Subject: small stair-climbing inspection robot

Hello,

We look after security in a group of laboratory buildings. At night our staff want to see a landing before they walk up to it. For that we need a small tracked inspection robot with flippers, driven by radio, that climbs the stairs with a camera. We expect to order five a year.

Our stairs rise 150 mm and are 300 mm deep, in dry concrete or stone. On the level it should do at least 0.15 m/s and be able to back out of a dead end. We carry it down again by hand. The operator often can't see its nose, so it must sense the first riser itself, and it must stop if the radio link goes silent.

The camera weighs up to 0.5 kg and has a self-adhesive base of 60 x 60 mm, for a flat place on top. We need half an hour of driving on a charge. Our chargers have the usual 5.5 x 2.1 mm plug.

One person carries the robot, so 5 kg is the limit without the camera. Ready to run, but also without the camera, it has to fit a locker space 460 mm long, 270 mm wide and 160 mm high.

It will fall off a step now and then, and must survive that. If it ends up on its back, it has to get back on its tracks without anyone going to it. If the power fails while it is lifting itself, it must not drop back down. Floors and yards are dry, with grit and small stones; it need not stand water.

We can pay about 12,000 euros each, and there is no separate budget for tooling.

Could you send us a proposal?

Regards,
Building security

---

**Stairs too coarse for a short track**

Stair noses 150 mm up and 300 mm along lie 335 mm apart on the slope. The obvious layout is a long main track on each side with flippers added. At the locker's 460 mm, with 28 mm end radii, such a track has a straight run of 404 mm. It touches two noses for only 69 mm in every 335 and rocks on one for the rest. The flippers would have to carry it all the way, so the main tracks earn nothing.

I leave them out. Four short track modules, each pivoted at its middle, carry a raised body. On the flat they rock freely; at a step they turn end over end, front pair first. With 145 mm between pulley centres and 28 mm from a pulley's centre to the cleat tips, a module sweeps a radius of 100.5 mm. Pivots 210 mm apart leave 9 mm between the front and rear sweeps and make the robot 411 mm long. A module standing upright has its upper pulley's centre 28 + 145 = 173 mm above the floor, so the 150 mm riser's edge still meets the straight part of the belt.

With the camera I reckon on 4.6 kg, or 45 N. About 27 N of it rests on the rear pair. Turning, that pair stands on its front pulleys and takes 27 N x 210 / (210 - 72.5) = 41 N: 41 N x 0.0725 m = 3 N m to lift it. With the front pair high it can come to carry all 45 N, and 45 N x 0.0725 m = 3.3 N m. On the flat the front pair shares the other 18 N, and I allow 1 N m at each pivot for uneven loading. If two tracks had to haul the whole robot straight up a riser, each would need 22.5 N x 0.024 m = 0.54 N m, so I rate the tracks at 0.5 and allow 0.8 peak.

**A motor in each pivot**

A motor inside a turning module would need slip rings. Instead each 16 mm gearmotor sits in a steel tube that the leg clamps, and the tube is the module's axle. The module turns on it with a 20 x 27 x 4 bearing at the hub and an 8 x 14 x 4 in the outer plate. No wire turns.

In front I want track and pivot drive without more motors; a second lifting drive would cost another 186 g motor, with its shaft and belts. So the front motor's 18-tooth sun carries a planet on a swinging carrier, dragged round by a wave washer. Turning forward, the planet meshes with the track's 28-tooth gear. Turning backward, it swings 90 degrees to a 52-tooth gear, whose shaft rolls the module round 50 teeth on the fixed tube, 7.5 motor turns to one. That gives 0.011 N m x 44 x 0.7 x 7.5 x 0.5 = 1.27 N m at the pivot, against 1. The price is that a front track can't be driven backward or brake. The rear tracks have plain gears, always in mesh, and do the reversing. They give 0.011 x 62 x 0.7 x 36/17 x 0.6 = 0.6 N m each.

**One motor for the rear lift and for getting up**

Flat on the screws of its window frame, the robot's pivots are 107 mm above the floor and the module tips reach 100.5 mm. They can't right it, so it needs an arm. I hinge the arm at the tail and screw the cover to it, so that the cover opens with the arm. By estimate, 34 N of robot with its centre about 110 mm from the hinge takes 3.7 N m.

A fifth motor lies across the rear and does both jobs. At the cross shaft it gives 0.013 x 256 x 0.55 x 2 = 3.66 N m. Two leg belts, 12 to 24 teeth, double that for the rear modules. The driver limits the pair to 5 N m, which puts at most 5 / 0.0191 = 262 N into one belt; I buy belts good for 300 N; whether the other 38 N cover their preload is to be worked out.

Forward, dogs on the clutch gear take a sliding sleeve and the cross shaft along. Backward, a roller clutch turns a cam, which pushes the arm's crank and the sleeve aside by 5 mm. That parts the dogs, then draws the bolt that locks the arm, and after 31 degrees lifts the arm, up to 150 degrees. Backed by only 15 degrees, the motor rests with the rear modules free and the cover still bolted. Two springs help the arm to fold.

With straight dogs the robot's weight could turn the gear back, work the cam and let itself drop. A brake would be one more bought part, so I undercut the lifting flanks by 35 degrees. The cam moves the sleeve 9.25 mm per radian; to ride out of the hooks at a radius of 5 mm, the sleeve must turn forward relative to the gear by 9.25 x tan 35 / 5 = 1.3 radians in that time, more than the gear turns back. Parting the dogs would raise the body, and its weight can't do that.

**Falls, stones and the switch**

The front legs take the landing off a step. They are 8 mm thick and widen to 31 mm at their screws; I estimate 140 MPa there, still to be tested. A half cup round each lower leg-belt pulley stays 2 mm inside the back of the track belt, so the track meets the ground first and the cup meets stones before the leg belt does. A cap on each module's outer plate keeps fingers and most of the grit out of the outer gears. Above and below the pivot it overhangs the plate's edge and leaves a gap of 23.8 - 21.5 = 2.3 mm toward the belt, where fine grit can still get in. The front planet swings out to 14.1 + 9.3 = 23.4 mm from the pivot, and a stair's nose can come as near as 24.8 mm, so the cap's lip there is only 0.8 mm thick. It leaves 0.2 mm to the nose, so each printed cap must be gauged; whether it stands up to stones is to be tested. The main switch has to be reachable, so its toggle is the highest point. I stand it on a leaf of 0.8 mm spring strip: in a fall it sinks into the cover's hole and the window frame takes the blow. The stand is fixed to the frame, so no lead crosses the hinge.

**Made for five a year**

With no tooling money, nothing is moulded or cast. Legs, side plates and base are milled from 6061, with 3 mm side plates; shafts and tubes are turned and the gears hobbed. The track pulleys are turned nylon hubs with acetal rims pressed on. The cover is 1.5 mm 5052, laser-cut, bent and welded, and the electronics housing and the gear caps are printed in PETG. A moulded track would need a mould, so I buy timing belts and bond 28 rubber cleats to each. Motors, bearings, roller clutch, sensors and connectors are bought.

The travel motors' cables are clipped to the legs and rise through grommets whose holes pass the plugs. The battery goes in through a hatch in the floor. Each module is built as a unit, pushed into its leg and clamped by two screws. Under the cap, which two screws hold, its outer gears are held by set screws or a collar, so it can be opened again. With its screws out, the idler pulley slides 5.5 mm inward to free the belt.

**Against the brief**

- Stairs 150 x 300 mm: the reach suffices. At 5 kg plus the camera, or 54 N, the rear pair needs 3.9 N m of its 5, and a front pivot 1.2, close to its continuous 1.27 but below its 1.9 peak; the losses are estimates, so that must be worked out at the final mass. Climbing is to be tested. With the front pair high, turning the rear pair from a steep posture can tip the robot backward, and the controller must keep out of that.
- Speed: 150 mm per pulley turn at 80 rpm is 0.2 m/s. Even 0.15 m/s asks 60 x 44 x 28/18 x 36/17 = 8,700 rpm of the front motors, so it isn't shown until their catalogue speed at 11.1 V is checked.
- Backing out: met on the level, by the rear tracks alone. Steep descents are beyond it, since the front tracks can't brake.
- Riser sensing: an infrared range sensor looks out through the nose, 80 mm above the floor. It reads from 0.8 down to 0.1 m, but the tracks touch the riser when it is 0.07 m away, so the controller must note the riser earlier. To be tested with the software.
- Radio silence: each board is to brake its drives, which stops the robot on the level. On a stair the motor brakes and the pawl named below must grip too. To be tested with the software.
- Camera: 0.5 kg is in the loads, and the cover is flat for 74 mm behind the window. Met, but if the robot rolls on to its back, the camera takes the blow. That stays open: it needs a guard, for which the customer must give the camera's size.
- Half an hour: 11.1 V x 2.5 Ah / 52 W = 0.53 h at rated track load, without much lifting. The front brakes may use up that margin, so it is open until tested.
- Charger: a 5.5 x 2.1 socket in the floor. Met for the plug, missed for safe charging: the charger itself must suit a three-cell lithium pack, which the customer has to confirm. A wrong one fits the same plug and could set the pack on fire, so a charging regulator that blocks wrong voltages must go between socket and pack.
- Mass: budget 4.1 kg; the pieces may add up to about 4.4. Met either way as drawn; 5 - 4.4 = 0.6 kg is left for the brakes, pawl, regulator and camera guard, still to be weighed.
- Size: 411 long, 243 wide over the gear caps, about 141 high over the toggle. Met.
- Fall off a step: to be tested.
- Righting: 3.66 N m continuous against 3.7 needed, to which the front gear caps add 0.3 N x 0.223 m = 0.07, so it leans on the 4.8 peak. At 4.4 kg the pieces add 3 N x 0.11 m = 0.33 more, which leaves 0.7 / 0.223 = 3 N for both front brakes; heavier ones need a stronger fifth drive. With the camera on, the arm needs nearly all of its travel. To be tested.
- Power failure: met on paper for the rear pair up to upright, and to be tested. Missed beyond it, where the body may sink forward, and missed for the front pair and the arm, which nothing locks while they lift. The front motors need spring-applied brakes after all, which grip without current; the two may draw 27.75 Wh / 0.5 h - 52 W = 3.5 W before the half hour is lost. Past upright the front clutch lets go even so, and the front sinks forward; how it lands is to be tested. To hold it there, a brake must act on the pivot itself or a latch on the carrier; that choice is open. Behind the fifth motor only 2 mm are free before a spring's post, so instead of a brake its clutch gear needs a sprung pawl against turning forward, which a solenoid draws for the rear lift and for folding the arm.
- Grit: the leg belts' lower pulleys are guarded and the modules' outer gears capped, but the belts' runs are open, and grit can still reach the gears between the side plates. It can also get under the caps, by the 2.3 mm gaps at the plates' edges and, in front, by the slot for the planet pin. To be tested.
- Price: not costed, so the 12,000 euros stay open until the pieces are quoted. Five motors, bought belts and no tooling serve it.
- Five a year: met; every process works from stock.

**Next**

None of these changes is in the model below yet, and all hold up its release.

1. Choose front brakes that pass through the legs' 19 mm bores, settle the front's hold past upright, draw the pawl, and test all three under load.
2. Choose the regulator to suit the customer's chargers.
3. Get the camera's size from the customer and draw its guard.

design.py (build123d, millimetres) builds the pieces and their assembly, and ends with product, the parts list, where each made piece names the folder of its shop programs. Its other words: bodies: what moves as one, the first standing still; joins: how the copies of a body hold; joints: a tree, each at 0 in the pose drawn; stops: copies that meet at the end of a range; couples: gears, screws, belts and cables; followers: pushed along until they touch; springs: their two ends; cables: drawn only; order: each copy with the way it comes from, and how far; show: about six seconds of the product at work; yearly: how many are made in a year; spec: the ratings, loads, sizes and flows of such a product; drives: what moves each axis; tools: tool points with their payload. Part 1 of 4:

FILE: design.py
"""Four-track stair-climbing field robot.

Four track modules pivot on the legs of a raised body. A gearmotor lies in each pivot. In the front modules a swinging
planet gives it to the track (turning forward) or to the pivot (turning backward). A fifth motor turns the rear pair
one way, and holds and lowers it. The other way, a cam first frees that pair to rock, then unbolts the recovery arm,
which carries the cover, and lifts it.

x is forward, z up. W_... sizes are distances outward from the middle plane; heights are measured from the pivots.
"""

import math
from itertools import accumulate

from build123d import *


# ---- Fits; a clearance comes off the shaft
SLIP, RUN, PRESS, PRESS_PLASTIC = 0.03, 0.05, 0.03, 0.1
SEAT, RING, TIGHT = 0.005, 0.01, 0.02  # a bearing's shaft is k5 and its bore N7; a dowel's hole is reamed under size
AXLE_FIT = 0.01  # a standing axle is g6, and slides through its bearings by hand
CUP_FIT = 0.015  # a drawn cup's bore in steel is N6
EDGE = 0.3  # lead-in on turned edges and fitting holes
CLEAR = {2: 2.2, 2.5: 2.9, 3: 3.4, 4: 4.5}
CLOSE_HOLE = 2.7  # for an M2.5 screw that locates its piece
PITCH = {2: 0.4, 2.5: 0.45, 3: 0.5, 4: 0.7, 6: 0.75, 8: 1}  # M6 and M8 are the fine threads of the switch and the socket

# ---- Tracks: belt HTD 440-5M-20
PIVOTS = 210
PULLEY_U = 72.5  # pivot to pulley
BELT_PITCH, BELT_BACK, BELT_TOOTH, BELT_TOOTH_W, PITCH_LINE = 5, 1.7, 2.05, 2.8, 0.57  # the teeth of HTD 5M
GROOVE_DEEP, GROOVE_W = 2.2, 3.2
TRACK_TEETH, TRACK_W = 30, 20
RIM_D = 46.6
CLEATS, CLEAT_W, CLEAT_H = 28, 4.5, 3
CLEAT_START = {"front": 6, "rear": 14}  # first cleat, along the top run
PIVOT_Z = RIM_D / 2 + BELT_BACK + CLEAT_H

# ---- Side plates
PLATE_T, PLATE_END_R, PLATE_MID_R, PLATE_MID_U = 3, 11.5, 21.5, 33
W_INNER, PLATE_GAP = 70, 28
W_GAP = W_INNER + PLATE_T
W_OUTER = W_GAP + PLATE_GAP
W_FACE = W_OUTER + PLATE_T
W_TRACK = W_GAP + PLATE_GAP / 2

# ---- Pulleys and rollers
AXLE_D, AXLE_SEAT, AXLE_TAP = 8, 1.5, 9  # the axles stand in recesses of the plates
IDLER_SLACK, IDLER_SETTING = 5.5, 1  # with its screws out the idler slides in to free the belt; they clamp it at the belt's tension
SPACER_D, SPACER_L = 10, 1.9
PULLEY_W, PULLEY_HUB_D, BAND_W, RIM_FLANGE = 24, 33, 7, 1.7
RIM_W = (PULLEY_W - BAND_W) / 2
RIM_PIN, RIM_PIN_PROUD, RIM_PIN_AT, RIM_LEAD = (3, 6), 2, 5, 2  # a pin in each seat lines the two rims' grooves up and drives them
PULLEY_BEARING = (8, 16, 5)  # 688
ROLLER_U, ROLLER_V, ROLLER_D, ROLLER_FLANGE_D, ROLLER_FLANGE = 23, 15.5, 11.4, 17, 1.5
ROLLER_AXLE_D, ROLLER_END_D, END_PLAY = 4, 3, 0.2
ROLLER_PLACES = [(u, v) for u in (-ROLLER_U, ROLLER_U) for v in (-ROLLER_V, ROLLER_V)]
GUIDE_L, GUIDE_T, GUIDE_V, GUIDE_TENON, GUIDE_LEAD = 27, 4, 17.1, (2.5, 1.5), 0.8  # between the rollers it keeps a stair's nose 24.8 off the pivot

# ---- Gears as (module, teeth), 20 degrees
BACKLASH = 0.08  # in modules, off each tooth
SUN, PLANET, SMALL_GEAR, LARGE_GEAR = (0.6, 18), (0.6, 29), (0.6, 28), (0.6, 52)
REAR_GEAR = (0.8, 30)
TRACK_PINION, TRACK_IDLER, HUB_GEAR = (1, 17), (1, 22), (1, 36)
TURN_PINION, TURN_IDLER, FIXED_GEAR = (0.6, 17), (0.6, 20), (0.6, 50)
FIFTH_PINION, CLUTCH_GEAR = (1, 18), (1, 36)


def apart(a, b):
    """Centre distance of two gears."""
    return a[0] * (a[1] + b[1]) / 2


def tip_d(gear):
    return gear[0] * (gear[1] + 2)


def corner_angle(a, b, opposite):
    return math.degrees(math.acos((a * a + b * b - opposite * opposite) / (2 * a * b)))


def polar(r, angle):
    return r * math.cos(math.radians(angle)), r * math.sin(math.radians(angle))


DRIVE_U = -apart(REAR_GEAR, REAR_GEAR)
TRACK_IDLER_U = DRIVE_U - apart(TRACK_PINION, TRACK_IDLER)
TURN_IDLER_U = apart(FIXED_GEAR, TURN_IDLER)
TURN_U = TURN_IDLER_U + apart(TURN_IDLER, TURN_PINION)
INNER_FACE, OUTER_FACE = 6, 4  # tooth widths
W_TURN, W_GEARS = W_GAP + 1, W_FACE + 1
SHAFT_D, SHAFT_FLAT, SHAFT_BODY_D = 4, 1.5, 7  # the flat is measured from the axis
BUSH_D, BUSH_FLANGE_D, BUSH_FLANGE = 7, 9, 1
DOWEL_D, DOWEL_L, DOWEL_SEAT = 4, 32, 1.8
GEAR_HUB_D, GEAR_HUB_L, GEAR_RECESS = 10, 5, 0.6  # each hub takes a set screw, so that a module can be opened
LARGE_RECESS_D, REAR_RECESS_D, GEAR_LAND_D = 25, 18, 11

# ---- Front clutch
CARRIER_R = apart(SUN, PLANET)
CARRIER_TRAVEL = 180 + corner_angle(CARRIER_R, -DRIVE_U, apart(PLANET, SMALL_GEAR))  # planet on the small gear
CARRIER_TURN = 360 - corner_angle(CARRIER_R, TURN_U, apart(PLANET, LARGE_GEAR))  # planet on the large gear
CARRIER_SWING = CARRIER_TURN - CARRIER_TRAVEL
CARRIER_NOSE, CARRIER_TAIL, CARRIER_W, CARRIER_T = 18.5, 16, 17.5, 4
CARRIER_HOLES, CARRIER_HOLE_D = [(-12, -4), (-12, 4)], 2.5
SUN_JOURNAL_D, SUN_COLLAR_D, WAVE_D = 6, 11, (6.4, 11)
WAVE_T = 0.8  # the wave washer is pressed to this from 1.4, with 10 N, and drags the carrier; it is drawn as a flat ring
SUN_SHOULDER, CARRIER_BUSH_D = (8, 0.5), 9
W_CARRIER = W_GEARS + OUTER_FACE + SUN_SHOULDER[1]
PIN_END_D, PIN_COLLAR_D, PIN_COLLAR, PIN_TAIL = 3, 6, 0.6, 2.8
STOP_SLOT_W = 3.6  # the planet pin's tail runs in it

# ---- Gear caps, on the outer plates
CAP_SLOT, CAP_ROOMS = (99, 34), [(47.6, 5.6), (42, 16.2)]  # room over the standing gears: length, width; round the planet's swing and the carrier's: diameter, depth
CAP_WALL, CAP_LIP, CAP_FOOT, CAP_HOLE = 1.5, 0.8, (124, 10, 2), 3.2  # round the planet the lip is thin, to stay clear of a stair's nose
CAP_SCREWS = [(-57, 0), (57, 0)]

# ---- Pivot: motor, tube, hub and angle disc
MOTOR_D, MOTOR_L, MOTOR_SCREW_R, MOTOR_WALL = 16, 69, 6.5, 3.5
HUB_BEARING, NOSE_BEARING, NOSE_FLANGE = (20, 27, 4), (8, 14, 4), (15.6, 0.8)  # 6704 and MF148
TUBE_CLAMP_D, TUBE_RELIEF_D, TUBE_D, TUBE_BORE = 19, 19.8, 22, 16.1
NOSE_BUSH = (4, 5.5, 4)  # ISO 3547; it takes the gear's side load off the gearhead
W_NOSE_BEARING = W_OUTER - NOSE_FLANGE[1]
W_TUBE_END = W_NOSE_BEARING - SPACER_L
W_MOTOR = W_TUBE_END - MOTOR_WALL
W_HUB, HUB_D, HUB_BORE, HUB_SPIGOT_D, HUB_FLANGE_D, HUB_FLANGE = 58.5, 31, 20.5, 30, 41, 2.5
HUB_SCREWS = [polar(18, 45 + 90 * k) for k in range(4)]
PULLEY_SCREWS = [polar(13, 120 * k) for k in range(3)]
DISC_D, DISC_T, DISC_SLOTS, DISC_SLOT = 37, 1, 36, (2.3, 1.5)  # it stays 2 above the leg's sole; its slots are open at the rim and shed dirt: depth, width
DISC_SLOT_R, W_DISC = DISC_D / 2 - 1.2, W_HUB - DISC_T
SENSOR_FORK, SENSOR_GAP, SENSOR_LUG = (1.2, 12, 8, 6), (3.7, 1.8, 2.4), 3  # from the light beam: tip, back, width, height; depth, floor, width
SENSOR_HOLES = [(15.7, -4.5), (15.7, 4.5)]

# ---- Legs and base frame
LEG_T, LEG_W, FOOT_R, FOOT_BOTTOM, CLAMP_V, CLAMP_TAP, SLIT = 6, 25, 15, 20.5, 13.5, 9, 3  # the whole foot lies within 23 of the pivot, inside the belt
FOOT_T, FOOT_TOP, SOLE_R = 12, 16, 4
FRONT_LEG_T, FRONT_HEAD_W, FRONT_HEAD_V = 8, 31, (34, 44)  # it widens to its row of holes, where a fall off a step bends it with 140 MPa
W_LEG = {"front": 47, "rear": 39}  # inner faces
W_LEG_FACE = {"front": W_LEG["front"] + FRONT_LEG_T, "rear": W_LEG["rear"] + LEG_T}  # outer faces
W_FOOT = {end: w - FOOT_T for end, w in W_LEG_FACE.items()}
FRONT_LEG_TOP, TIE_V, ROD_D, ROD_TAP = 70, 63, 8, 10
BASE_V, BASE_T, FLOOR_T = 48, 8, 3
BASE_REAR, BASE_STEPS, BASE_FRONT, BASE_HALF = -101, (-48.5, 85.5), (PIVOTS + FRONT_HEAD_W) / 2, 57
LEG_SCREW_V = BASE_V + BASE_T / 2
LEG_SCREWS, LEG_DOWELS = {"front": (-4.2, 4.2), "rear": (16, 28, 40)}, {"front": (-11, 11), "rear": (8, 48)}  # ahead of the pivot
BRACKET_END, BRACKET_V = 52, (44, BASE_V + BASE_T)
BAY_X, BAY_Y, BAY_R = (-44, 84), 43, 4
BASE_WINDOWS = [(-83, 26, 42), (101, 20, 56)]  # x, length, width
RANGE_HOLES = (-18.5, 18.5)  # Sharp GP2Y0A21

# ---- Cross shaft and leg belts HTD 250-5M-9
HINGE_X, HINGE_V = -118, 73  # the arm turns on the cross shaft, not on pins ahead of it, so that the cover's tail clears the legs
HINGE_U = HINGE_X + PIVOTS / 2
CROSS_D, CROSS_HALF, CROSS_PIN, LEG_HEAD_R, LEG_HEAD_FRONT = 8, 62, (3, 12), 21.3, 15  # the legs' heads shield the belts' nips
TOP_TEETH, FOOT_TEETH, LEG_BELT_L, LEG_BELT_W, W_LEG_BELT = 12, 24, 250, 9, 48
W_TOP_BEARING = W_LEG_FACE["rear"] + NOSE_FLANGE[1]
W_TOP_PULLEY = W_TOP_BEARING + END_PLAY
W_LEG_TEETH, LEG_TEETH_W = W_LEG_BELT - 0.5, LEG_BELT_W + 0.8
PULLEY_FLANGE, FOOT_FLANGE, PULLEY_LIP, PULLEY_RECESS, FOOT_SOCKET = 0.9, 1.7, 1.8, (31, 4), (36, 2)
TENSIONER_AT, TENSIONER_BEARING, THROW = (0, 39), (12, 21, 5), 1.5  # two 6801 on an eccentric press on the slack run, and give or take 1.5 of belt
TENSIONER_SCREW = (TENSIONER_AT[0], TENSIONER_AT[1] + THROW)
GUARD_D, GUARD_H, GUARD_WALL = 46, 15, 2  # a half cup under each foot pulley meets stones before the belt does, and stays inside the track's back
GUARD_SCREWS, GUARD_TAP = [(-8.5, 12), (8.5, 12)], 7
ECCENTRIC_FOOT_D, ECCENTRIC_SEAT, KEY_HOLE = 14, (6, 3.2), (2, 4, 3.7)  # for the pin that turns it: diameter, depth, radius

# ---- Along the cross shaft from the right: clutch gear, lifting cam, arm crank, dog sleeve, spring and collar
Y_CLUTCH_GEAR, CLUTCH_FACE = -38, 7
CLUTCH_NOSE = W_TOP_BEARING - NOSE_BEARING[2] - END_PLAY + Y_CLUTCH_GEAR  # it reaches to the bearing's inner ring
Y_CLUTCH_NOSE = Y_CLUTCH_GEAR - CLUTCH_NOSE - END_PLAY / 2  # the gear is drawn in the middle of its end play, between bearing and dog sleeve
ROLLER_CLUTCH = (12, 18, 16)  # HF1216
Y_CAM, CAM_D, CAM_L, CAM_WEB = Y_CLUTCH_GEAR + CLUTCH_FACE + 0.1, 25, 20, 3.5
CAM_PIN_D, CAM_PIN_R, CAM_SEAT_D, CAM_WALL, CAM_GAP = 4, 9.25, 14, 3, 0.3  # two pointed pins stand in the crank's two conical seats
CAM_WELL_D = 3  # a well for grease under each seat
CAM_LIFT = (CAM_SEAT_D - CAM_PIN_D) / 2  # they push the crank so far aside, then meet the seats' walls and turn it
CAM_TURN = math.degrees(2 * math.asin(CAM_LIFT / 2 / CAM_PIN_R))
CAM_FREE = 15  # backed so far, the cam holds the dogs 0.6 apart and leaves the bolt 2.1 behind its catch: the rear modules rock freely
Y_CRANK, CRANK_T = Y_CAM + CAM_L + CAM_GAP, 17
Y_DOG, DOG_LIFT = Y_CRANK + CRANK_T + END_PLAY, CAM_LIFT + CAM_GAP - END_PLAY  # the sleeve seats on the journal's end, so its hooks don't clamp crank and cam
DOG_D, DOG_L, DOG_H, DOG_SPAN = 16, 11, 1.5, 80  # two dogs on the gear and two on the sleeve drive and hold both ways, with 10 degrees of play at the modules
DOG_HOOK, DOG_LAND = 35, 0.2  # their lifting flanks are undercut by this angle, below a land: to part them the cam would have to raise the body
DOG_LIP, DOG_ROOT = (height * math.tan(math.radians(DOG_HOOK)) for height in (DOG_H / 2 - DOG_LAND, -DOG_H / 2))  # from the radial line halfway up the flank
DOG_PIN, DOG_SLOT = (3, 16), 8.8  # the sleeve's fork slides on this pin
Y_DOG_PIN = Y_DOG + DOG_L - DOG_SLOT + DOG_LIFT + DOG_PIN[0] / 2
DOG_SPRING_D, DOG_SPRING_WIRE, DOG_SPRING_COILS, DOG_SPRING_FREE = 10.5, 0.8, 4, 19  # 8.7 N, and 14 N when lifted
COLLAR_D, COLLAR_L, COLLAR_DISC_D, COLLAR_HOLES, COLLAR_HOLE_D, INDEX_D = 17, 6.5, 30, 18, 2.2, 3  # its flange is the rear pair's angle disc
COLLAR_HOLE_R, REAR_SENSOR_TURN = COLLAR_DISC_D / 2 - 2.7, 285
Y_COLLAR = W_LEG["rear"] - SENSOR_GAP[1] - (SENSOR_GAP[2] + DISC_T) / 2 - COLLAR_L

# ---- Fifth motor and its mount, which closes round the gears; places are measured from the hinge
FIFTH_DROP = 3
FIFTH_AT = (math.sqrt(apart(FIFTH_PINION, CLUTCH_GEAR) ** 2 - FIFTH_DROP**2), -FIFTH_DROP)
FIFTH_X, FIFTH_V = HINGE_X + FIFTH_AT[0], HINGE_V + FIFTH_AT[1]
FIFTH_SHAFT_D, FIFTH_FLAT, FIFTH_PILOT = 6, 2.5, 12
FIFTH_SCREWS = [polar(10, 45 + 90 * k) for k in range(4)]
MOUNT_ROOM, MOUNT_WALL, GEAR_ROOM_D, PINION_ROOM = 8.5, 4, 39, (22.6, 4.2)  # the pinion's room: width, corner radius
MOUNT_T = MOUNT_ROOM + MOUNT_WALL
MOUNT_FRONT, MOUNT_HALF, MOUNT_LUG = 46, 13.7, (-4, 13, -28.5)  # the lug: from, to, bottom
MOUNT_SCREWS, MOUNT_DOWELS = [(0, -24.5), (42, -12), (42, 6)], [(8, -23.5), (42, -3)]
BOLT, BOLT_R, BOLT_BITE, BOLT_PLAY = (5, 24), 15.5, 4.5, 0.1  # the crank's bolt stands behind a catch on the mount until the cam draws it
CATCH_R, CATCH_END, CATCH_H, STOP_H = 17.2, 235, 11, 2.5  # drawn, it passes over the catch as far as the stop on its end
Y_CATCH = MOUNT_T + CATCH_H - W_LEG["rear"]

# ---- Cover
SHEET, W_COVER, COVER_TOP = 1.5, 64.5, 99
TAIL_X, TAIL_R, TAIL_WRAP, TAIL_HALF, TAIL_NOTCH = -112, 25, 80, 25.5, 12  # the wrap and notch are angles
CREASE_X, CREASE_R, NOSE_X, NOSE_V, NOSE_R, LIP_V = 95, 3, 168, 61, 1.5, 49.5
SKIRT_REAR, SKIRT_V, CHIN_X, CHIN_V = -129, 23, 111, 19
ARCH = [(88, 23), (3, 46), (-84, 23)]
NOTCH_W, NOTCH_DEEP, NOTCH_R = 54, 16, 12
BRASS_SCREWS, BRASS_HEAD, BLACK_SCREW = [(-38.5, 55), (43, 55), (101.5, 67)], 12, (-107, 30)
BRASS_HOLE, BLACK_HOLE = 5.5, 5  # wide, for the scatter of the welded cover
WINDOW_X, FRAME_L, FRAME_W, FRAME_H, FRAME_BORDER, FRAME_R = 9, 94, 84, 6, 10, 2
PANE = (80, 70, 2, 6)  # length, width, thickness, corner radius
FRAME_SCREWS = [(i * (FRAME_L - FRAME_BORDER) / 2, j * (FRAME_W - FRAME_BORDER) / 2) for i in (-1, 1) for j in (-1, 1)]
SWITCH_AT, SWITCH_WAY = (53, -51), 12  # the toggle stands on the frame and looks through this hole: the rising cover leaves it behind, and no lead crosses the hinge
SWITCH_HOLE, SWITCH_BUSH, SWITCH_LEVER, SWITCH_LUGS, SWITCH_NUT = 6.2, 9, (10, 12), (-4.7, 0), 2  # the lever's length and lean; it throws across the robot
STAND_T, STAND_R, STAND_W, STAND_TOP = 0.8, 3.2, 11, COVER_TOP - SHEET - 2.2  # the stand is a leaf spring
STAND_TIP, STAND_WEB, STAND_TOE, STAND_HOLES = -7, 34.5, 11, (15, 25)  # ahead of the switch

# ---- Recovery arm, measured from its hinge. The cover rides on it, and past 135 degrees it tips the robot off its back
BAR_T, BAR_H, BAR_END, ARM_RANGE = 4, 16, 236, 150
SHIM = (5, 10, 0.5)  # DIN 988; the cover clears the bars and meets them only at its screws, where its sides can spring
W_BAR = W_COVER - SHEET - SHIM[2] - BAR_T
ARM_RODS = [(20, 17), (229, FRONT_LEG_TOP + ROD_D / 2 - HINGE_V)]  # the front one lies on the front legs
CRANK_HUB_D, CRANK_W, LUG_R, HEAD_R, TAIL_LUG_R = 26, 12, 6.5, 5, 4.5
CRANK_L, CRANK_TURN = math.hypot(*ARM_RODS[0]), math.degrees(math.atan2(*ARM_RODS[0][::-1]))
ARM_BUSH = (8, 10, 4, 15, 0.5)  # bore, outside, length, flange across and thick
SPRING_ARM, SPRING_X, W_SPRING, POST_L, POST_D = (25, -12), 20, 52.5, 6, 3  # the arm's post lies low and near the hinge, for a short stretch
LONG_POST_L, LONG_POST_STUD = 18, 6  # the base's posts hold the springs clear of the housing's lugs
SPRING_D, SPRING_WIRE, SPRING_COILS, SPRING_FREE = 10, 1.25, 70, 104  # fully raised, the pair folds the arm with 1.2 N m
SPRING_TENSION = 4  # N, wound in
MAGNET, REED_AT, REED = (6, 4), (44, -51), (22, 10, 12)  # a magnet in the right bar closes a reed switch over the arm's last degree
MAGNET_BEHIND, MAGNET_DROP = 7, 3  # it faces the reed's end, and sends 3.8 mT along it; below the bar's middle

# ---- Electronics
HOUSING_WALL, HOUSING_H, HOUSING_FOOT, HOUSING_CREASE, HOUSING_FRONT_H = 1.8, 36, 2.4, (67, 30), 12
HOUSING_REAR = -66.5  # it ends ahead of the fifth motor
HOUSING_LUGS, HOUSING_LUG_W = ((-37, 49.5), (90, 33)), 10  # a pair at its sides and a pair ahead of it
HOUSING_SCREWS = [(x, side * y) for x, y in HOUSING_LUGS for side in (-1, 1)]
BOARD_L, BOARD_W, BOARD_T, BOARD_X, STANDOFF = 61, 72, 1.6, {"front": 51.5, "rear": -11.5}, 25
BOARD_HOLES = [(x, y) for x in (-26.5, 26.5) for y in (-32, 32)]
STANDOFFS = [(at + x, y) for at in BOARD_X.values() for x, y in BOARD_HOLES]
PACK_X, PACK, PACK_ROOM = -5, (69, 56, 19), 0.7  # three 18650 cells side by side; they go in through the floor
HATCH_X, HATCH_T, HATCH_SCREWS, LEAD_WAY = (-52, 65), 2, [(-48, 0), (60.5, -23), (60.5, 23)], (56, 20)  # the way's end and half width
XT30, XT30_NOSE, XT30_GRIP, XT30_X = (10.2, 5.2, 11), (8.6, 3.8, 6), 6.4, LEAD_WAY[0]  # width, height, length; the plug stands over the way, with a finger's room each side
HOLDER_X, HOLDER_L, HOLDER_WALL, HOLDER_SCREW_Y = XT30_X + 6, 8, 2.6, 11
STRAP_T, STRAP_W, STRAP_HALF, STRAP_FOOT, STRAP_SCREW_Y, PAD, PAD_SQUEEZED = 1, 20, 28.6, 41, 37, (18, 36, 4), 2.7
GROMMETS, GROMMET_HOLE = [(x, y) for x in (66, -26) for y in (-37.5, 37.5)], (16, 7.5)  # a motor's plug passes through
TILT_AT, TILT_HOLES, JACK_AT, JACK_D = (-57, 0), (-8, 8), (72, 19), 8
FUSE_AT, FUSE, FUSE_HOLES = (44, 51), (22, 10, 14), (-15, 15)
NOTCHES_X, CABLE_NOTCH = (28, 60), (8, 12)  # the wires of the fuse and the reed switch pass the housing here: width, height
REAR_NOTCH, SWITCH_NOTCH = (27, 37, 11), (17, 13)  # and here those of the fifth motor (from, to, depth) and the main switch (width, sill)
CABLE_CLIP, CLIP_WALL = (8, 9, 5.2), 1  # along the cables, across, high
PLUG_KINDS = {"Supply": (2.5, 4, 5.75, 7, 9.8), "Motor": (2, 6, 4.5, 6, 8), "Angle": (2, 4, 4.5, 6, 8), "Analogue": (2, 5, 4.5, 6, 8), "Link": (2, 3, 4.5, 6, 8),
              "Radio": (2, 4, 4.5, 6, 8)}  # JST XH and PH: pitch, ways, width, height, mated
INLET_AT = (-22, -16)  # J1, a JST VH, is fitted on the rear board only
RADIO_AT, RADIO_HOLES, RADIO, AERIAL = (116, 30), (-5, 5), (3.5, 16, 16, 6), (24, 2)  # ahead of its screws: the case's back and front, its width and height; the aerial's tip and thickness
INLET_PITCH, INLET_HOLE = 3.96, 1.7  # JST VH
SOCKETS = {"J2": ("Supply", 25, 14, 90), "J3": ("Motor", 2, -30, 0), "J4": ("Motor", 2, 30, 0), "J5": ("Motor", -25, 16, 90),
           "J6": ("Angle", -14, -25, 0), "J7": ("Angle", -14, 25, 0), "J8": ("Analogue", -25, 0, 90), "J9": ("Link", 25, -14, 90), "J11": ("Radio", -14, 0, 90)}  # kind, x, y, turn
PLUGGED = {"front": ("J2", "J3", "J4", "J6", "J7", "J8", "J9", "J11"), "rear": ("J2", "J3", "J4", "J5", "J6", "J7", "J8", "J9")}
FLOOR_V = BASE_V + FLOOR_T
BOARD_V = FLOOR_V + STANDOFF


# ======== Sketches that several pieces share
def sketch_of(edges):
    face = Face(Wire(edges))
    return Sketch([face if face.normal_at().Z > 0 else -face])


def rounded_edges(corners, closed=True):
    """Lines and arcs along corners (x, y, radius)."""
    points, turns = [Vector(*c[:2]) for c in corners], []
    for k, (p, corner) in enumerate(zip(points, corners)):
        if len(corner) < 3 or not corner[2]:
            turns.append((p, None, p))
            continue
        back, on = (points[k - 1] - p).normalized(), (points[(k + 1) % len(points)] - p).normalized()
        half = math.acos(back.dot(on)) / 2
        reach = corner[2] / math.tan(half)
        turns.append((p + back * reach, p + (back + on).normalized() * (corner[2] / math.sin(half) - corner[2]), p + on * reach))
    edges = []
    for k, (start, middle, end) in enumerate(turns):
        if middle is not None:
            edges.append(Edge.make_three_point_arc(start, middle, end))
        after = turns[(k + 1) % len(turns)][0]
        if (closed or k + 1 < len(turns)) and (after - end).length > 1e-6:
            edges.append(Edge.make_line(end, after))
    return edges


def rounded(corners):
    return sketch_of(rounded_edges(corners))


def wraps(wheels):
    """Where a string drawn anticlockwise round wheels (x, y, r) meets each, and how far it turns there. A wheel outside the loop has a negative r."""
    normals = [math.degrees(math.atan2(b[1] - a[1], b[0] - a[0]) - math.acos((a[2] - b[2]) / math.dist(a[:2], b[:2])))
               for a, b in zip(wheels, wheels[1:] + wheels[:1])]
    return [(normals[k - 1], (normals[k] - normals[k - 1]) % math.copysign(360, r)) for k, (_, _, r) in enumerate(wheels)]


def wrapped(wheels):
    on = lambda wheel, angle: Vector(*wheel[:2]) + Vector(*polar(wheel[2], angle))
    edges = []
    for wheel, after, (start, turn) in zip(wheels, wheels[1:] + wheels[:1], wraps(wheels)):
        edges.append(Edge.make_three_point_arc(on(wheel, start), on(wheel, start + turn / 2), on(wheel, start + turn)))
        edges.append(Edge.make_line(on(wheel, start + turn), on(after, start + turn)))
    return sketch_of(edges)


def bent_section(corners, t):
    """Section of bent sheet. corners (x, y, inside radius) lie on one face; the metal is to the left of their way."""
    points = [Vector(*c[:2]) for c in corners]
    ways = [(b - a).normalized() for a, b in zip(points, points[1:])]
    near, far = [], []
    for k, p in enumerate(points):
        a, b = ways[max(k - 1, 0)], ways[min(k, len(ways) - 1)]
        q = p + Vector(-a.Y - b.Y, a.X + b.X) * (t / (1 + a.dot(b)))
        radii = (0, 0) if len(corners[k]) < 3 else (corners[k][2] + t, corners[k][2])[:: 1 if a.cross(b).Z > 0 else -1]
        near.append((p.X, p.Y, radii[0]))
        far.append((q.X, q.Y, radii[1]))
    return rounded(near + far[::-1])


def stepped(steps, way, edge):
    """Points (r, z) along steps (diameter, length). way: 1 outside, where proud corners are chamfered, -1 in a bore."""
    points, z = [], 0
    for k, (d, length) in enumerate(steps):
        drops = ((d - steps[i][0]) * (way > 0) if 0 <= i < len(steps) else math.inf for i in (k - 1, k + 1))
        first, last = (min(edge, length / 3, drop / 4) if d and drop > 1.01 else drop / 2 if 0 < drop < 0.9 else 0 for drop in drops)
        points += [(d / 2 - way * first, z), (d / 2, z + first), (d / 2, z + length - last), (d / 2 - way * last, z + length)]
        z += length
    return [p for k, p in enumerate(points) if not k or math.dist(p, points[k - 1]) > 1e-6]


def lathe_section(outside, bore=0, edge=EDGE):
    """Half section of a turned piece, from z = 0. The bore is one diameter or a list of steps."""
    inside = bore if isinstance(bore, list) else [(bore, sum(length for _, length in outside))]
    return Plane.XZ * rounded(stepped(outside, 1, edge) + stepped(inside, -1, edge)[::-1])


def tooth_gaps(gear):
    """The gaps of an involute gear that has a tooth on +X."""
    m, z = gear
    pitch, pressure = m * z / 2, math.radians(20)
    base, root, past = pitch * math.cos(pressure), pitch - 1.25 * m, pitch + 1.1 * m
    involute = lambda r: math.tan(a := math.acos(min(base / r, 1))) - a
    flank = lambda r, side: polar(r, 180 / z + side * math.degrees((math.pi / 2 + BACKLASH) / z - involute(pitch) + involute(r)))
    low = base if base > root + 0.1 * m else root
    edges = [Edge.make_three_point_arc(flank(past, 1), polar(past, 180 / z), flank(past, -1)), Edge.make_line(flank(root, -1), flank(root, 1))]
    for side in (-1, 1):
        edges.append(Edge.make_three_point_arc(flank(low, side), flank(pitch, side), flank(past, side)))
        if low > root:
            edges.append(Edge.make_line(flank(root, side), flank(low, side)))
    gap = sketch_of(edges).face()
    return Sketch([Rot(0, 0, 360 * k / z) * gap for k in range(z)])


def pitch_r(teeth):
    return teeth * BELT_PITCH / 2 / math.pi


def pulley_d(teeth):
    """Outside diameter of an HTD 5M pulley."""
    return round(2 * (pitch_r(teeth) - PITCH_LINE), 1)


def belt_grooves(teeth):
    """The grooves of an HTD 5M pulley, one of them on +Y."""
    with BuildSketch() as grooves:
        with PolarLocations(pulley_d(teeth) / 2 - GROOVE_DEEP + GROOVE_W, teeth, start_angle=90):
            SlotOverall(2 * GROOVE_W, GROOVE_W)
    return grooves.sketch


def along_belt(wheels, s):
    """The place s along the pitch line of a belt, anticlockwise from where it meets the first wheel. Its x points outward."""
    for (x, y, r), after, (start, turn) in zip(wheels, wheels[1:] + wheels[:1], wraps(wheels)):
        arc, run = math.radians(turn) * r, math.sqrt(math.dist((x, y), after[:2]) ** 2 - (r - after[2]) ** 2)
        if s <= arc + run:
            return Pos(x, y) * Rot(0, 0, start + turn * min(s / arc, 1)) * Pos(r, max(s - arc, 0))
        s -= arc + run


def belt_section(wheels, length, start=0):
    land = lambda out: wrapped([(x, y, round(2 * (r - PITCH_LINE), 1) / 2 + out) for x, y, r in wheels])
    with BuildSketch() as belt:
        add(land(BELT_BACK))
        add(land(0), mode=Mode.SUBTRACT)
        with Locations(*[along_belt(wheels, start + s) * Pos((BELT_BACK - BELT_TOOTH) / 2 - PITCH_LINE - 0.1, 0) for s in range(0, length, BELT_PITCH)]):
            SlotOverall(BELT_TOOTH + BELT_BACK - 0.2, BELT_TOOTH_W)
    return belt.sketch


def d_shape(d, flat):
    """A shaft or bore with a flat toward +X."""
    half = math.sqrt(d * d / 4 - flat * flat)
    return sketch_of([Edge.make_three_point_arc((flat, half), (-d / 2, 0), (flat, -half)), Edge.make_line((flat, -half), (flat, half))])


def circles(places, d, plane=Plane.XY):
    return Sketch([plane.location * Pos(*p) * Face(Wire.make_circle(d / 2)) for p in places])


def block(x0, x1, y0, y1, r=0):
    return rounded([(x0, y0, r), (x1, y0, r), (x1, y1, r), (x0, y1, r)])


def facing(at, way):
    """A plane at a hole's mouth, looking into the hole."""
    return Plane(origin=at, z_dir=way)


def drill_depth(size, depth):
    return depth + 3.5 * PITCH[size]


def tapped_hole(size, depth, mouth):
    """A blind thread with the tap drill's hole beyond it, for revolving about the mouth's normal."""
    core, end = (size - PITCH[size]) / 2, drill_depth(size, depth)
    return mouth.location * Plane.XZ.location * rounded([(0, 0), (size / 2, 0), (size / 2, depth), (core, depth), (core, end), (0, end + 0.6 * core)])


def cut_thread(size, depth, at, way):
    revolve(tapped_hole(size, depth, facing(at, way)), Axis(at, way), mode=Mode.SUBTRACT)


def cut_hole(d, depth, at, way):
    extrude(circles([(0, 0)], d, facing(at, way)), depth, dir=way, mode=Mode.SUBTRACT)


def cut(sketch, z, depth):
    """Takes a sketch away from height z upward."""
    extrude(Pos(0, 0, z) * sketch, depth, dir=(0, 0, 1), mode=Mode.SUBTRACT)


def cut_bores(places, d, through):
    """Fitting holes through a plate, with a lead-in at both mouths."""
    with BuildPart(mode=Mode.PRIVATE) as hole:
        revolve(Plane.XZ * rounded([(0, 0), *stepped([(d, through)], -1, EDGE), (0, through)]), Axis.Z)
    with Locations(*places):
        add(hole.part, mode=Mode.SUBTRACT)


def length_of(steps):
    return sum(length for _, length in steps)


# ======== Track module
def plate_holes(end, outer):
    """Through holes of a side plate as (diameter, places): the bored or reamed ones."""
    holes = [(NOSE_BEARING[1] - RING if outer else HUB_SPIGOT_D, [(0, 0)]), (ROLLER_END_D, ROLLER_PLACES),
             (BUSH_D, [(DRIVE_U, 0)] + [(TURN_U, 0)] * (end == "front"))]
    return holes if outer else holes + [(DOWEL_D - TIGHT, dowel_places(end))]


def dowel_places(end):
    return [(TRACK_IDLER_U, 0)] + [(TURN_IDLER_U, 0)] * (end == "front")


def plate_outline():
    with BuildSketch() as outline:
        add(wrapped([(PLATE_MID_U, 0, PLATE_MID_R), (PULLEY_U, 0, PLATE_END_R)]))
        mirror(about=Plane.YZ)
        Rectangle(2 * PLATE_MID_U, 2 * PLATE_MID_R)
    return outline.sketch


def idler_slot(width, inward):
    with BuildSketch(mode=Mode.PRIVATE) as slot:
        with Locations((PULLEY_U + (IDLER_SETTING - inward) / 2, 0)):
            SlotCenterToCenter(IDLER_SETTING + inward, width)
    return slot.sketch


def cut_axle_seats(z):
    """The driven pulley's axle stands in a round recess and the idler's in a slot; both recesses rise from height z."""
    for d, inward, start, depth in ((AXLE_D + RUN, IDLER_SLACK, z, AXLE_SEAT), (CLEAR[4], IDLER_SETTING, 0, PLATE_T)):
        cut(circles([(-PULLEY_U, 0)], d), start, depth)
        cut(idler_slot(d, inward), start, depth)


def guide_seats():
    """Blind slots for the tenons of the two belt guides."""
    with BuildSketch(mode=Mode.PRIVATE) as seats:
        with Locations(*[(0, way * (GUIDE_V + GUIDE_TENON[0] / 2)) for way in (-1, 1)]):
            SlotCenterToCenter(GUIDE_L, GUIDE_TENON[0] + RUN)
    return seats.sketch


def inner_plate(end):
    with BuildPart() as plate:
        extrude(plate_outline(), PLATE_T, dir=(0, 0, 1))
        for d, places in plate_holes(end, outer=False):
            cut_bores(places, d, PLATE_T)
        cut_axle_seats(PLATE_T - AXLE_SEAT)
        cut(guide_seats(), PLATE_T - GUIDE_TENON[1], GUIDE_TENON[1])
        cut(circles(HUB_SCREWS, 2.5), 0, PLATE_T)
    return plate.part


def stop_slot(width, hand=1):
    """The carrier's stops are the ends of this slot."""
    inset = math.degrees((width - PIN_END_D) / 2 / CARRIER_R)
    with BuildSketch(mode=Mode.PRIVATE) as slot:
        SlotArc(Edge.make_three_point_arc(*[polar(CARRIER_R, hand * a) for a in (CARRIER_TRAVEL + inset, CARRIER_TRAVEL + CARRIER_SWING / 2, CARRIER_TURN - inset)]), width)
    return slot.sketch


def outer_plate(end, hand=1):
    with BuildPart() as plate:
        extrude(plate_outline(), PLATE_T, dir=(0, 0, 1))
        for d, places in plate_holes(end, outer=True):
            cut_bores(places, d, PLATE_T)
        cut_axle_seats(0)
        cut(guide_seats(), 0, GUIDE_TENON[1])
        cut(circles(dowel_places(end), DOWEL_D + RUN), 0, DOWEL_SEAT)
        cut(circles(CAP_SCREWS, 3), 0, PLATE_T)
        if end == "front":
            cut(stop_slot(STOP_SLOT_W), 0, PLATE_T)
        if hand < 0:
            mirror(about=Plane.XZ, mode=Mode.REPLACE)
    return plate.part


def make_front_inner_plate():
    return inner_plate("front")


def make_rear_inner_plate():
    return inner_plate("rear")


def make_right_clutch_plate():
    return outer_plate("front")


def make_left_clutch_plate():
    return outer_plate("front", -1)


def make_rear_outer_plate():
    return outer_plate("rear")


def turned(outside, bore=0, edge=EDGE):
    with BuildPart() as piece:
        revolve(lathe_section(outside, bore, edge), Axis.Z)
    return piece.part


def geared(outside, bore, gear, z, face):
    """A turned blank with teeth from height z."""
    with BuildPart() as piece:
        revolve(lathe_section(outside, bore), Axis.Z)
        cut(tooth_gaps(gear), z, face)
    return piece.part


# A rim turns freely on the hub's lead until its notch finds the pin, and is then pressed on over the knurl
PULLEY_SEAT = (PULLEY_BEARING[1] - PRESS_PLASTIC, PULLEY_BEARING[2])
PULLEY_HUB_BORE = [PULLEY_SEAT, (14, PULLEY_W - 2 * PULLEY_BEARING[2]), PULLEY_SEAT]
RIM_SEAT = [(PULLEY_HUB_D - PRESS_PLASTIC, RIM_LEAD), (PULLEY_HUB_D + PRESS_PLASTIC, RIM_W - RIM_LEAD)]
DRIVE_HUB, IDLER_HUB = ([*RIM_SEAT, (band, BAND_W), *RIM_SEAT[::-1]] for band in (tip_d(HUB_GEAR), 36))
RIM_PIN_FOOT, RIM_PIN_Z = PULLEY_HUB_D / 2 + RIM_PIN_PROUD - RIM_PIN[1], (RIM_W - RIM_PIN_AT, RIM_W + BAND_W + RIM_PIN_AT)
RIM = [(RIM_D, RIM_W)]


def pulley_hub(steps, gear=None):
    with BuildPart() as hub:
        revolve(lathe_section(steps, PULLEY_HUB_BORE), Axis.Z)
        if gear:
            cut(tooth_gaps(gear), RIM_W, BAND_W)
        for z in RIM_PIN_Z:
            cut_hole(RIM_PIN[0] - PRESS_PLASTIC, RIM_PIN[1], (RIM_PIN_FOOT, 0, z), (1, 0, 0))
    return hub.part


def make_drive_hub():
    return pulley_hub(DRIVE_HUB, HUB_GEAR)


def make_idler_hub():
    return pulley_hub(IDLER_HUB)


def rim_notch():
    """It lies on +X, under a land."""
    with BuildSketch(mode=Mode.PRIVATE) as notch:
        with Locations((PULLEY_HUB_D / 2, 0)):
            SlotCenterToCenter(2 * (RIM_PIN_PROUD + END_PLAY), RIM_PIN[0] + RUN)
    return notch.sketch


def make_pulley_rim():
    """The grooves stop short of the outer face; the wall that is left guides the belt."""
    with BuildPart() as rim:
        revolve(lathe_section(RIM, PULLEY_HUB_D), Axis.Z)
        cut(belt_grooves(TRACK_TEETH), 0, RIM_W - RIM_FLANGE)
        cut(rim_notch(), 0, RIM_W - RIM_FLANGE)
    return rim.part


AXLE = [(AXLE_D - AXLE_FIT, PLATE_GAP + 2 * AXLE_SEAT)]
SPACER, SPACER_BORE = [(SPACER_D, SPACER_L)], AXLE_D + 0.1
DISTANCE_TUBE = [(SPACER_D, PULLEY_HUB_BORE[1][1])]  # it stands between a pulley's two inner rings
ROLLER_BOSS = (PLATE_GAP - 2 * END_PLAY - TRACK_W - 1) / 2 - ROLLER_FLANGE
ROLLER = [(7, ROLLER_BOSS), (ROLLER_FLANGE_D, ROLLER_FLANGE), (ROLLER_D, TRACK_W + 1), (ROLLER_FLANGE_D, ROLLER_FLANGE), (7, ROLLER_BOSS)]
PLASTIC_BORE = DOWEL_D + 0.15  # runs on a 4 mm pin
ROLLER_AXLE = [(ROLLER_END_D - SLIP, PLATE_T), (ROLLER_AXLE_D, PLATE_GAP), (ROLLER_END_D - SLIP, PLATE_T)]


def tapped_rod(steps, size, depth):
    with BuildPart() as rod:
        revolve(lathe_section(steps), Axis.Z)
        cut_thread(size, depth, (0, 0, 0), (0, 0, 1))
        cut_thread(size, depth, (0, 0, length_of(steps)), (0, 0, -1))
    return rod.part


def make_pulley_axle():
    return tapped_rod(AXLE, 4, AXLE_TAP)


def make_spacer():
    return turned(SPACER, SPACER_BORE, 0.2)


def make_distance_tube():
    return turned(DISTANCE_TUBE, SPACER_BORE, 0.2)


def make_roller():
    return turned(ROLLER, PLASTIC_BORE)


def make_roller_axle():
    return turned(ROLLER_AXLE)


def guide_outline(tenon=GUIDE_TENON[1]):
    half = PLATE_GAP / 2 + tenon - END_PLAY / 2
    return block(-GUIDE_L / 2, GUIDE_L / 2, -half, half)


def make_belt_guide():
    """The belt's teeth slide over its top when a stair's nose presses them in."""
    with BuildPart() as guide:
        extrude(guide_outline(0), GUIDE_T)
        chamfer(guide.edges().group_by(Axis.Z)[-1], GUIDE_LEAD)
        extrude(guide_outline(), GUIDE_TENON[0])
    return guide.part


def make_cleat():
    with BuildPart() as cleat:
        with BuildSketch():
            Rectangle(CLEAT_W, TRACK_W)
        extrude(amount=CLEAT_H)
    return cleat.part


# The pinion shafts start at the inner plate's inboard face; the idlers start END_PLAY off that plate.
JOURNAL_D, SHOULDER = SHAFT_D - SLIP, PLATE_T + BUSH_FLANGE + 0.1
SHOULDERS = PLATE_GAP - 2 * BUSH_FLANGE - 0.2
GEARS_Z = W_GEARS - W_INNER
DRIVE_SHAFT = [(JOURNAL_D, SHOULDER), (SHAFT_BODY_D, (SHOULDERS - INNER_FACE) / 2), (tip_d(TRACK_PINION), INNER_FACE),
               (SHAFT_BODY_D, (SHOULDERS - INNER_FACE) / 2), (JOURNAL_D, GEARS_Z + OUTER_FACE + GEAR_HUB_L - SHOULDER - SHOULDERS)]
TURN_SHAFT = [(JOURNAL_D, SHOULDER), (SHAFT_BODY_D, 0.6), (tip_d(TURN_PINION), INNER_FACE), (SHAFT_BODY_D, SHOULDERS - INNER_FACE - 0.6),
              (JOURNAL_D, GEARS_Z + OUTER_FACE + GEAR_HUB_L - SHOULDER - SHOULDERS)]
IDLER_L = PLATE_GAP - 2 * END_PLAY
TRACK_IDLER_BLANK = [(9, (IDLER_L - INNER_FACE) / 2), (tip_d(TRACK_IDLER), INNER_FACE), (9, (IDLER_L - INNER_FACE) / 2)]

TURN_IDLER_BLANK, BRASS_BORE = [(7, 1.2), (tip_d(TURN_IDLER), INNER_FACE), (7, IDLER_L - INNER_FACE - 1.2)], DOWEL_D + 0.05


def pinion_shaft(steps, gear):
    with BuildPart() as shaft:
        revolve(lathe_section(steps), Axis.Z)
        cut(tooth_gaps(gear), length_of(steps[:2]), INNER_FACE)
        cut(block(SHAFT_FLAT - SLIP / 2, SHAFT_D, -SHAFT_D, SHAFT_D), GEARS_Z, length_of(steps) - GEARS_Z)
    return shaft.part


def make_drive_shaft():
    return pinion_shaft(DRIVE_SHAFT, TRACK_PINION)


def make_turn_shaft():
    return pinion_shaft(TURN_SHAFT, TURN_PINION)


def make_track_idler():
    return geared(TRACK_IDLER_BLANK, PLASTIC_BORE, TRACK_IDLER, TRACK_IDLER_BLANK[0][1], INNER_FACE)


def make_turn_idler():
    return geared(TURN_IDLER_BLANK, BRASS_BORE, TURN_IDLER, TURN_IDLER_BLANK[0][1], INNER_FACE)


# ======== Outer gears and front clutch
SMALL_BLANK, REAR_BLANK, LARGE_BLANK = ([(tip_d(gear), OUTER_FACE), (GEAR_HUB_D, GEAR_HUB_L)] for gear in (SMALL_GEAR, REAR_GEAR, LARGE_GEAR))
PLANET_BLANK = [(tip_d(PLANET), OUTER_FACE)]
SUN_BLANK, SUN_COLLAR = [(tip_d(SUN), OUTER_FACE), SUN_SHOULDER, (SUN_JOURNAL_D - RUN, CARRIER_T + WAVE_T)], [(SUN_COLLAR_D, GEAR_HUB_L)]
W_SUN_COLLAR = W_GEARS + length_of(SUN_BLANK)
PLANET_PIN = [(PIN_END_D, PIN_TAIL), (PIN_COLLAR_D, PIN_COLLAR), (SHAFT_D - RUN, W_CARRIER - W_GEARS + 0.1), (PIN_END_D + PRESS, CARRIER_T)]
W_PLANET_PIN = W_CARRIER + CARRIER_T - length_of(PLANET_PIN)


def flatted_gear(outside, gear, face, shaft=(SHAFT_D, SHAFT_FLAT)):
    """A gear that its shaft drives by a flat."""
    with BuildPart() as piece:
        revolve(lathe_section(outside, 2 * shaft[1]), Axis.Z)
        cut(tooth_gaps(gear), 0, face)
        cut(d_shape(*shaft), 0, length_of(outside))
    return piece.part


def hubbed_gear(outside, gear, recess=0):
    """A set screw in its hub bears on the flat."""
    with BuildPart() as piece:
        add(flatted_gear(outside, gear, OUTER_FACE))
        if recess:
            with BuildSketch(Plane.XY.offset(OUTER_FACE)):
                Circle(recess / 2)
                Circle(GEAR_LAND_D / 2, mode=Mode.SUBTRACT)
            extrude(amount=-GEAR_RECESS, mode=Mode.SUBTRACT)
        cut_hole(3, GEAR_HUB_D, (0, 0, OUTER_FACE + GEAR_HUB_L / 2), (1, 0, 0))
    return piece.part


def make_small_gear():
    return hubbed_gear(SMALL_BLANK, SMALL_GEAR)


def make_rear_gear():
    return hubbed_gear(REAR_BLANK, REAR_GEAR, REAR_RECESS_D)


def make_large_gear():
    return hubbed_gear(LARGE_BLANK, LARGE_GEAR, LARGE_RECESS_D)


def make_sun_gear():
    """The motor's shaft runs right through it and carries the carrier's load."""
    return flatted_gear(SUN_BLANK, SUN, OUTER_FACE)


def make_sun_collar():
    """It butts on the sun's journal, and so sets the wave washer's height."""
    with BuildPart() as collar:
        revolve(lathe_section(SUN_COLLAR, SHAFT_D), Axis.Z)
        cut_hole(3, SUN_COLLAR_D, (0, 0, GEAR_HUB_L / 2), (1, 0, 0))
    return collar.part


def make_planet_gear():
    return geared(PLANET_BLANK, SHAFT_D, PLANET, 0, OUTER_FACE)


def make_planet_pin():
    return turned(PLANET_PIN, edge=0.2)


def carrier_outline():
    return block(-CARRIER_TAIL, CARRIER_NOSE, -CARRIER_W / 2, CARRIER_W / 2, 0.5)


def make_carrier():
    with BuildPart() as carrier:
        extrude(carrier_outline(), CARRIER_T)
        cut_bores([(0, 0)], CARRIER_BUSH_D, CARRIER_T)
        cut_bores([(CARRIER_R, 0)], PIN_END_D, CARRIER_T)
        cut(circles(CARRIER_HOLES, CARRIER_HOLE_D), 0, CARRIER_T)
    return carrier.part


def cap_outline(d, wall=0):
    with BuildSketch(mode=Mode.PRIVATE) as outline:
        SlotOverall(*[size + 2 * wall for size in CAP_SLOT])
        Circle(d / 2)
    return outline.sketch


def make_gear_cap():
    """It is open toward the outer plate, and fits all four modules."""
    length, width, t = CAP_FOOT
    with BuildPart() as cap:
        for d, deep in CAP_ROOMS:
            extrude(cap_outline(d + 2 * CAP_LIP, CAP_WALL), deep + CAP_WALL, dir=(0, 0, 1))
        extrude(block(-length / 2, length / 2, -width / 2, width / 2, 4), t, dir=(0, 0, 1))
        for d, deep in CAP_ROOMS:
            cut(cap_outline(d), 0, deep)
        cut(circles(CAP_SCREWS, CAP_HOLE), 0, t)
    return cap.part


# ======== Pivot
def tube_steps(end):
    """Outside and bore of a motor tube, from the foot's inner face."""
    seat = HUB_BEARING[2] + 0.5
    middle = [(TUBE_D, W_TURN + 0.5 - W_GAP), (tip_d(FIXED_GEAR), INNER_FACE), (TUBE_D, W_TUBE_END - W_TURN - 0.5 - INNER_FACE)] if end == "front" else [(TUBE_D, W_TUBE_END - W_GAP)]
    outside = [(TUBE_CLAMP_D - SLIP, FOOT_T), (TUBE_RELIEF_D, W_GAP - seat - W_LEG_FACE[end]), (HUB_BEARING[0] + SEAT, seat), *middle, (NOSE_BEARING[0] + SEAT, SPACER_L + NOSE_BEARING[2])]
    return outside, [(TUBE_BORE, W_MOTOR - W_FOOT[end]), (NOSE_BUSH[1], MOTOR_WALL + SPACER_L + NOSE_BEARING[2])]


MOTOR_SCREWS, MOTOR_SCREW_SEAT = [polar(MOTOR_SCREW_R, 90 * k) for k in range(4)], (4.2, 2.1)


def motor_tube(end):
    outside, bore = tube_steps(end)
    with BuildPart() as tube:
        revolve(lathe_section(outside, bore), Axis.Z)
        if end == "front":
            cut(tooth_gaps(FIXED_GEAR), length_of(outside[:4]), INNER_FACE)
        cut(circles(MOTOR_SCREWS, CLEAR[2]), W_MOTOR - W_FOOT[end], MOTOR_WALL)
        cut(circles(MOTOR_SCREWS, MOTOR_SCREW_SEAT[0]), W_TUBE_END - W_FOOT[end] - MOTOR_SCREW_SEAT[1], MOTOR_SCREW_SEAT[1])
    return tube.part


def make_front_motor_tube():
    return motor_tube("front")


def make_rear_motor_tube():
    return motor_tube("rear")


HUB = [(HUB_D - SLIP, W_INNER - HUB_FLANGE - W_HUB), (HUB_FLANGE_D, HUB_FLANGE), (HUB_SPIGOT_D - SLIP, PLATE_T)]
HUB_BORES = [(HUB_BORE, W_GAP - HUB_BEARING[2] - 1 - W_HUB), (25, 1), (HUB_BEARING[1] - RING, HUB_BEARING[2])]
HUB_TAP = 6


def make_pivot_hub():
    with BuildPart() as hub:
        revolve(lathe_section(HUB, HUB_BORES), Axis.Z)
        cut(circles(HUB_SCREWS, CLEAR[2.5]), HUB[0][1], HUB_FLANGE)
        for x, y in PULLEY_SCREWS:
            cut_thread(2.5, HUB_TAP, (x, y, 0), (0, 0, 1))
    return hub.part


def make_angle_disc():
    """The slot on +X is left out: the index."""
    with BuildPart() as disc:
        with BuildSketch():
            Circle(DISC_D / 2)
            Circle(HUB_BORE / 2, mode=Mode.SUBTRACT)
            with Locations(*PULLEY_SCREWS):
                Circle(CLOSE_HOLE / 2, mode=Mode.SUBTRACT)
            with Locations(*PolarLocations(DISC_D / 2, DISC_SLOTS).local_locations[1:]):
                Rectangle(2 * DISC_SLOT[0], DISC_SLOT[1], mode=Mode.SUBTRACT)
        extrude(amount=DISC_T)
    return disc.part


# ======== Frame
LEG_TAP, LEG_DOWEL, LEG_DOWEL_DEEP, RANGE_TAP, MOUNT_TAP = 11.5, (3, 12), 7, 5, 7
LEG_END = {"front": "front", "rear": "rear", "motor": "rear"}  # the motor leg is the right rear one


def sensor_holes(beam_r, turn):
    """The screws of an angle sensor, from the axis of its disc."""
    return [tuple(Vector(beam_r + x, y).rotate(Axis.Z, turn))[:2] for x, y in SENSOR_HOLES]


def on_leg(places):
    """Places about the hinge, as seen from the rear pivot."""
    return [(HINGE_U + u, HINGE_V + v, *more) for u, v, *more in places]


def leg_holes(kind):
    """Holes in a leg's plate, each as (diameter, places): the fitting ones, the plain ones and the threads."""
    end, motor = LEG_END[kind], kind == "motor"
    fits = [(LEG_DOWEL[0] + TIGHT, [(u, LEG_SCREW_V) for u in LEG_DOWELS[end]] + on_leg(MOUNT_DOWELS) * motor)]
    screws = [(u, LEG_SCREW_V) for u in LEG_SCREWS[end]]
    if kind == "front":
        return fits, [(CLEAR[4], screws + [(0, TIE_V)])], [(2.5, sensor_holes(DISC_SLOT_R, 90))]
    fits.append((NOSE_BEARING[1] - RING, on_leg([(0, 0)] + [FIFTH_AT] * motor)))
    if motor:
        return fits, [(CLEAR[4], screws), (CLEAR[3], on_leg(MOUNT_SCREWS))], [(3, [TENSIONER_SCREW])]
    return fits, [(CLEAR[4], screws)], [(3, [TENSIONER_SCREW]), (2.5, on_leg(sensor_holes(COLLAR_HOLE_R, REAR_SENSOR_TURN)))]


def head_corners(motor):
    """The outline over the hinge, from the front round to the back. With the motor it takes in the pinion; without, the motor's end passes ahead of it."""
    r, crown, lug = LEG_HEAD_R, FIFTH_AT[1] + MOUNT_HALF, MOUNT_LUG[0]
    tan = lambda angle: math.tan(math.radians(angle))
    front = [(MOUNT_FRONT, crown, 3), (r * math.sqrt(2) - crown, crown, 3.5), (r * tan(22.5), r, r)] if motor else [(LEG_HEAD_FRONT, r, LEG_HEAD_FRONT)]
    return front + [(-r, r, r), (-r, -r * tan(30), r), (lug, -(2 * r + lug) * tan(30), 3.5)]


def leg_outline(kind):
    half = LEG_W / 2
    if kind == "front":
        edge = [(half, FRONT_HEAD_V[0], 20), (FRONT_HEAD_W / 2, FRONT_HEAD_V[1], 20), (FRONT_HEAD_W / 2, FRONT_LEG_TOP, 8)]
        top = edge + [(-u, v, r) for u, v, r in edge[::-1]]
    else:
        head = on_leg(head_corners(kind == "motor"))
        top = [(half, BRACKET_V[0], 10), (BRACKET_END, BRACKET_V[0], 3), (BRACKET_END, BRACKET_V[1], 3), (head[0][0], BRACKET_V[1], 3.5), *head,
               (head[-1][0], BRACKET_V[0] - 2, 10), (-half, BRACKET_V[0] - 12, 10)]
    with BuildSketch() as outline:
        add(rounded([(-half, -FOOT_BOTTOM, SOLE_R), (half, -FOOT_BOTTOM, SOLE_R), *top]))
        Circle(FOOT_R)
        fillet([p for p in outline.vertices() if abs(abs(p.X) - half) < 1e-4 and abs(math.hypot(p.X, p.Y) - FOOT_R) < 1e-4], 3.5)
    return outline.sketch


def leg_t(kind):
    return FRONT_LEG_T if kind == "front" else LEG_T


def guard_threads(kind):
    """Blind threads in the outer face of a rear foot, each as (size, depth, at, way)."""
    z, way = (FOOT_T, -1) if kind == "motor" else (0, 1)
    return [(3, GUARD_TAP, (*p, z), (0, 0, way)) for p in GUARD_SCREWS if kind != "front"]


def leg_plate_z(kind):
    """The foot's boss lies toward the robot's middle: above the plate, but below it on the motor leg."""
    return (FOOT_T - LEG_T) * (kind == "motor")


CLAMP_SCREWS = [((way * LEG_W / 2, -CLAMP_V, FOOT_T / 2 + way * FOOT_T / 4), (-way, 0, 0)) for way in (-1, 1)]  # head's seat and way in


def leg(kind):
    """The foot is slit, and two screws across it, one from each side, clamp the motor tube."""
    z, t, (fits, holes, threads) = leg_plate_z(kind), leg_t(kind), leg_holes(kind)
    with BuildPart() as piece:
        extrude(leg_outline(kind), FOOT_T, dir=(0, 0, 1))
        cut(block(-PIVOTS, PIVOTS, FOOT_TOP, PIVOTS), t - z, FOOT_T - t)
        cut_bores([(0, 0)], TUBE_CLAMP_D, FOOT_T)
        for d, places in fits:
            cut_bores([(*p, z) for p in places], d, t)
        for d, places in holes + threads:
            cut(circles(places, d), z, t)
        cut(block(-SLIT / 2, SLIT / 2, -FOOT_BOTTOM, 0), 0, FOOT_T)
        for at, way in CLAMP_SCREWS:
            cut_hole(CLEAR[3], LEG_W / 2, at, way)
            cut_thread(3, CLAMP_TAP, (0, *at[1:]), way)
        for hole in guard_threads(kind):
            cut_thread(*hole)
    return piece.part


def make_front_leg():
    return leg("front")


def make_rear_leg():
    return leg("rear")


def make_motor_leg():
    return leg("motor")


PIVOT_X = {"front": PIVOTS / 2, "rear": -PIVOTS / 2}
BASE_EDGE_THREADS = [(4, LEG_TAP, (PIVOT_X[end] + u, side * W_LEG[end], BASE_T / 2), (0, -side, 0)) for end in PIVOT_X for u in LEG_SCREWS[end] for side in (-1, 1)] + [
    (3, RANGE_TAP, (BASE_FRONT, y, BASE_T / 2), (-1, 0, 0)) for y in RANGE_HOLES]
BASE_DOWELS = [((PIVOT_X[end] + u, side * W_LEG[end], BASE_T / 2), (0, -side, 0)) for end in PIVOT_X for side in (-1, 1) for u in LEG_DOWELS[end]]
HOLDER_SCREWS = [(HOLDER_X, side * HOLDER_SCREW_Y) for side in (-1, 1)]
STRAP_SCREWS = [(PACK_X, side * STRAP_SCREW_Y) for side in (-1, 1)]
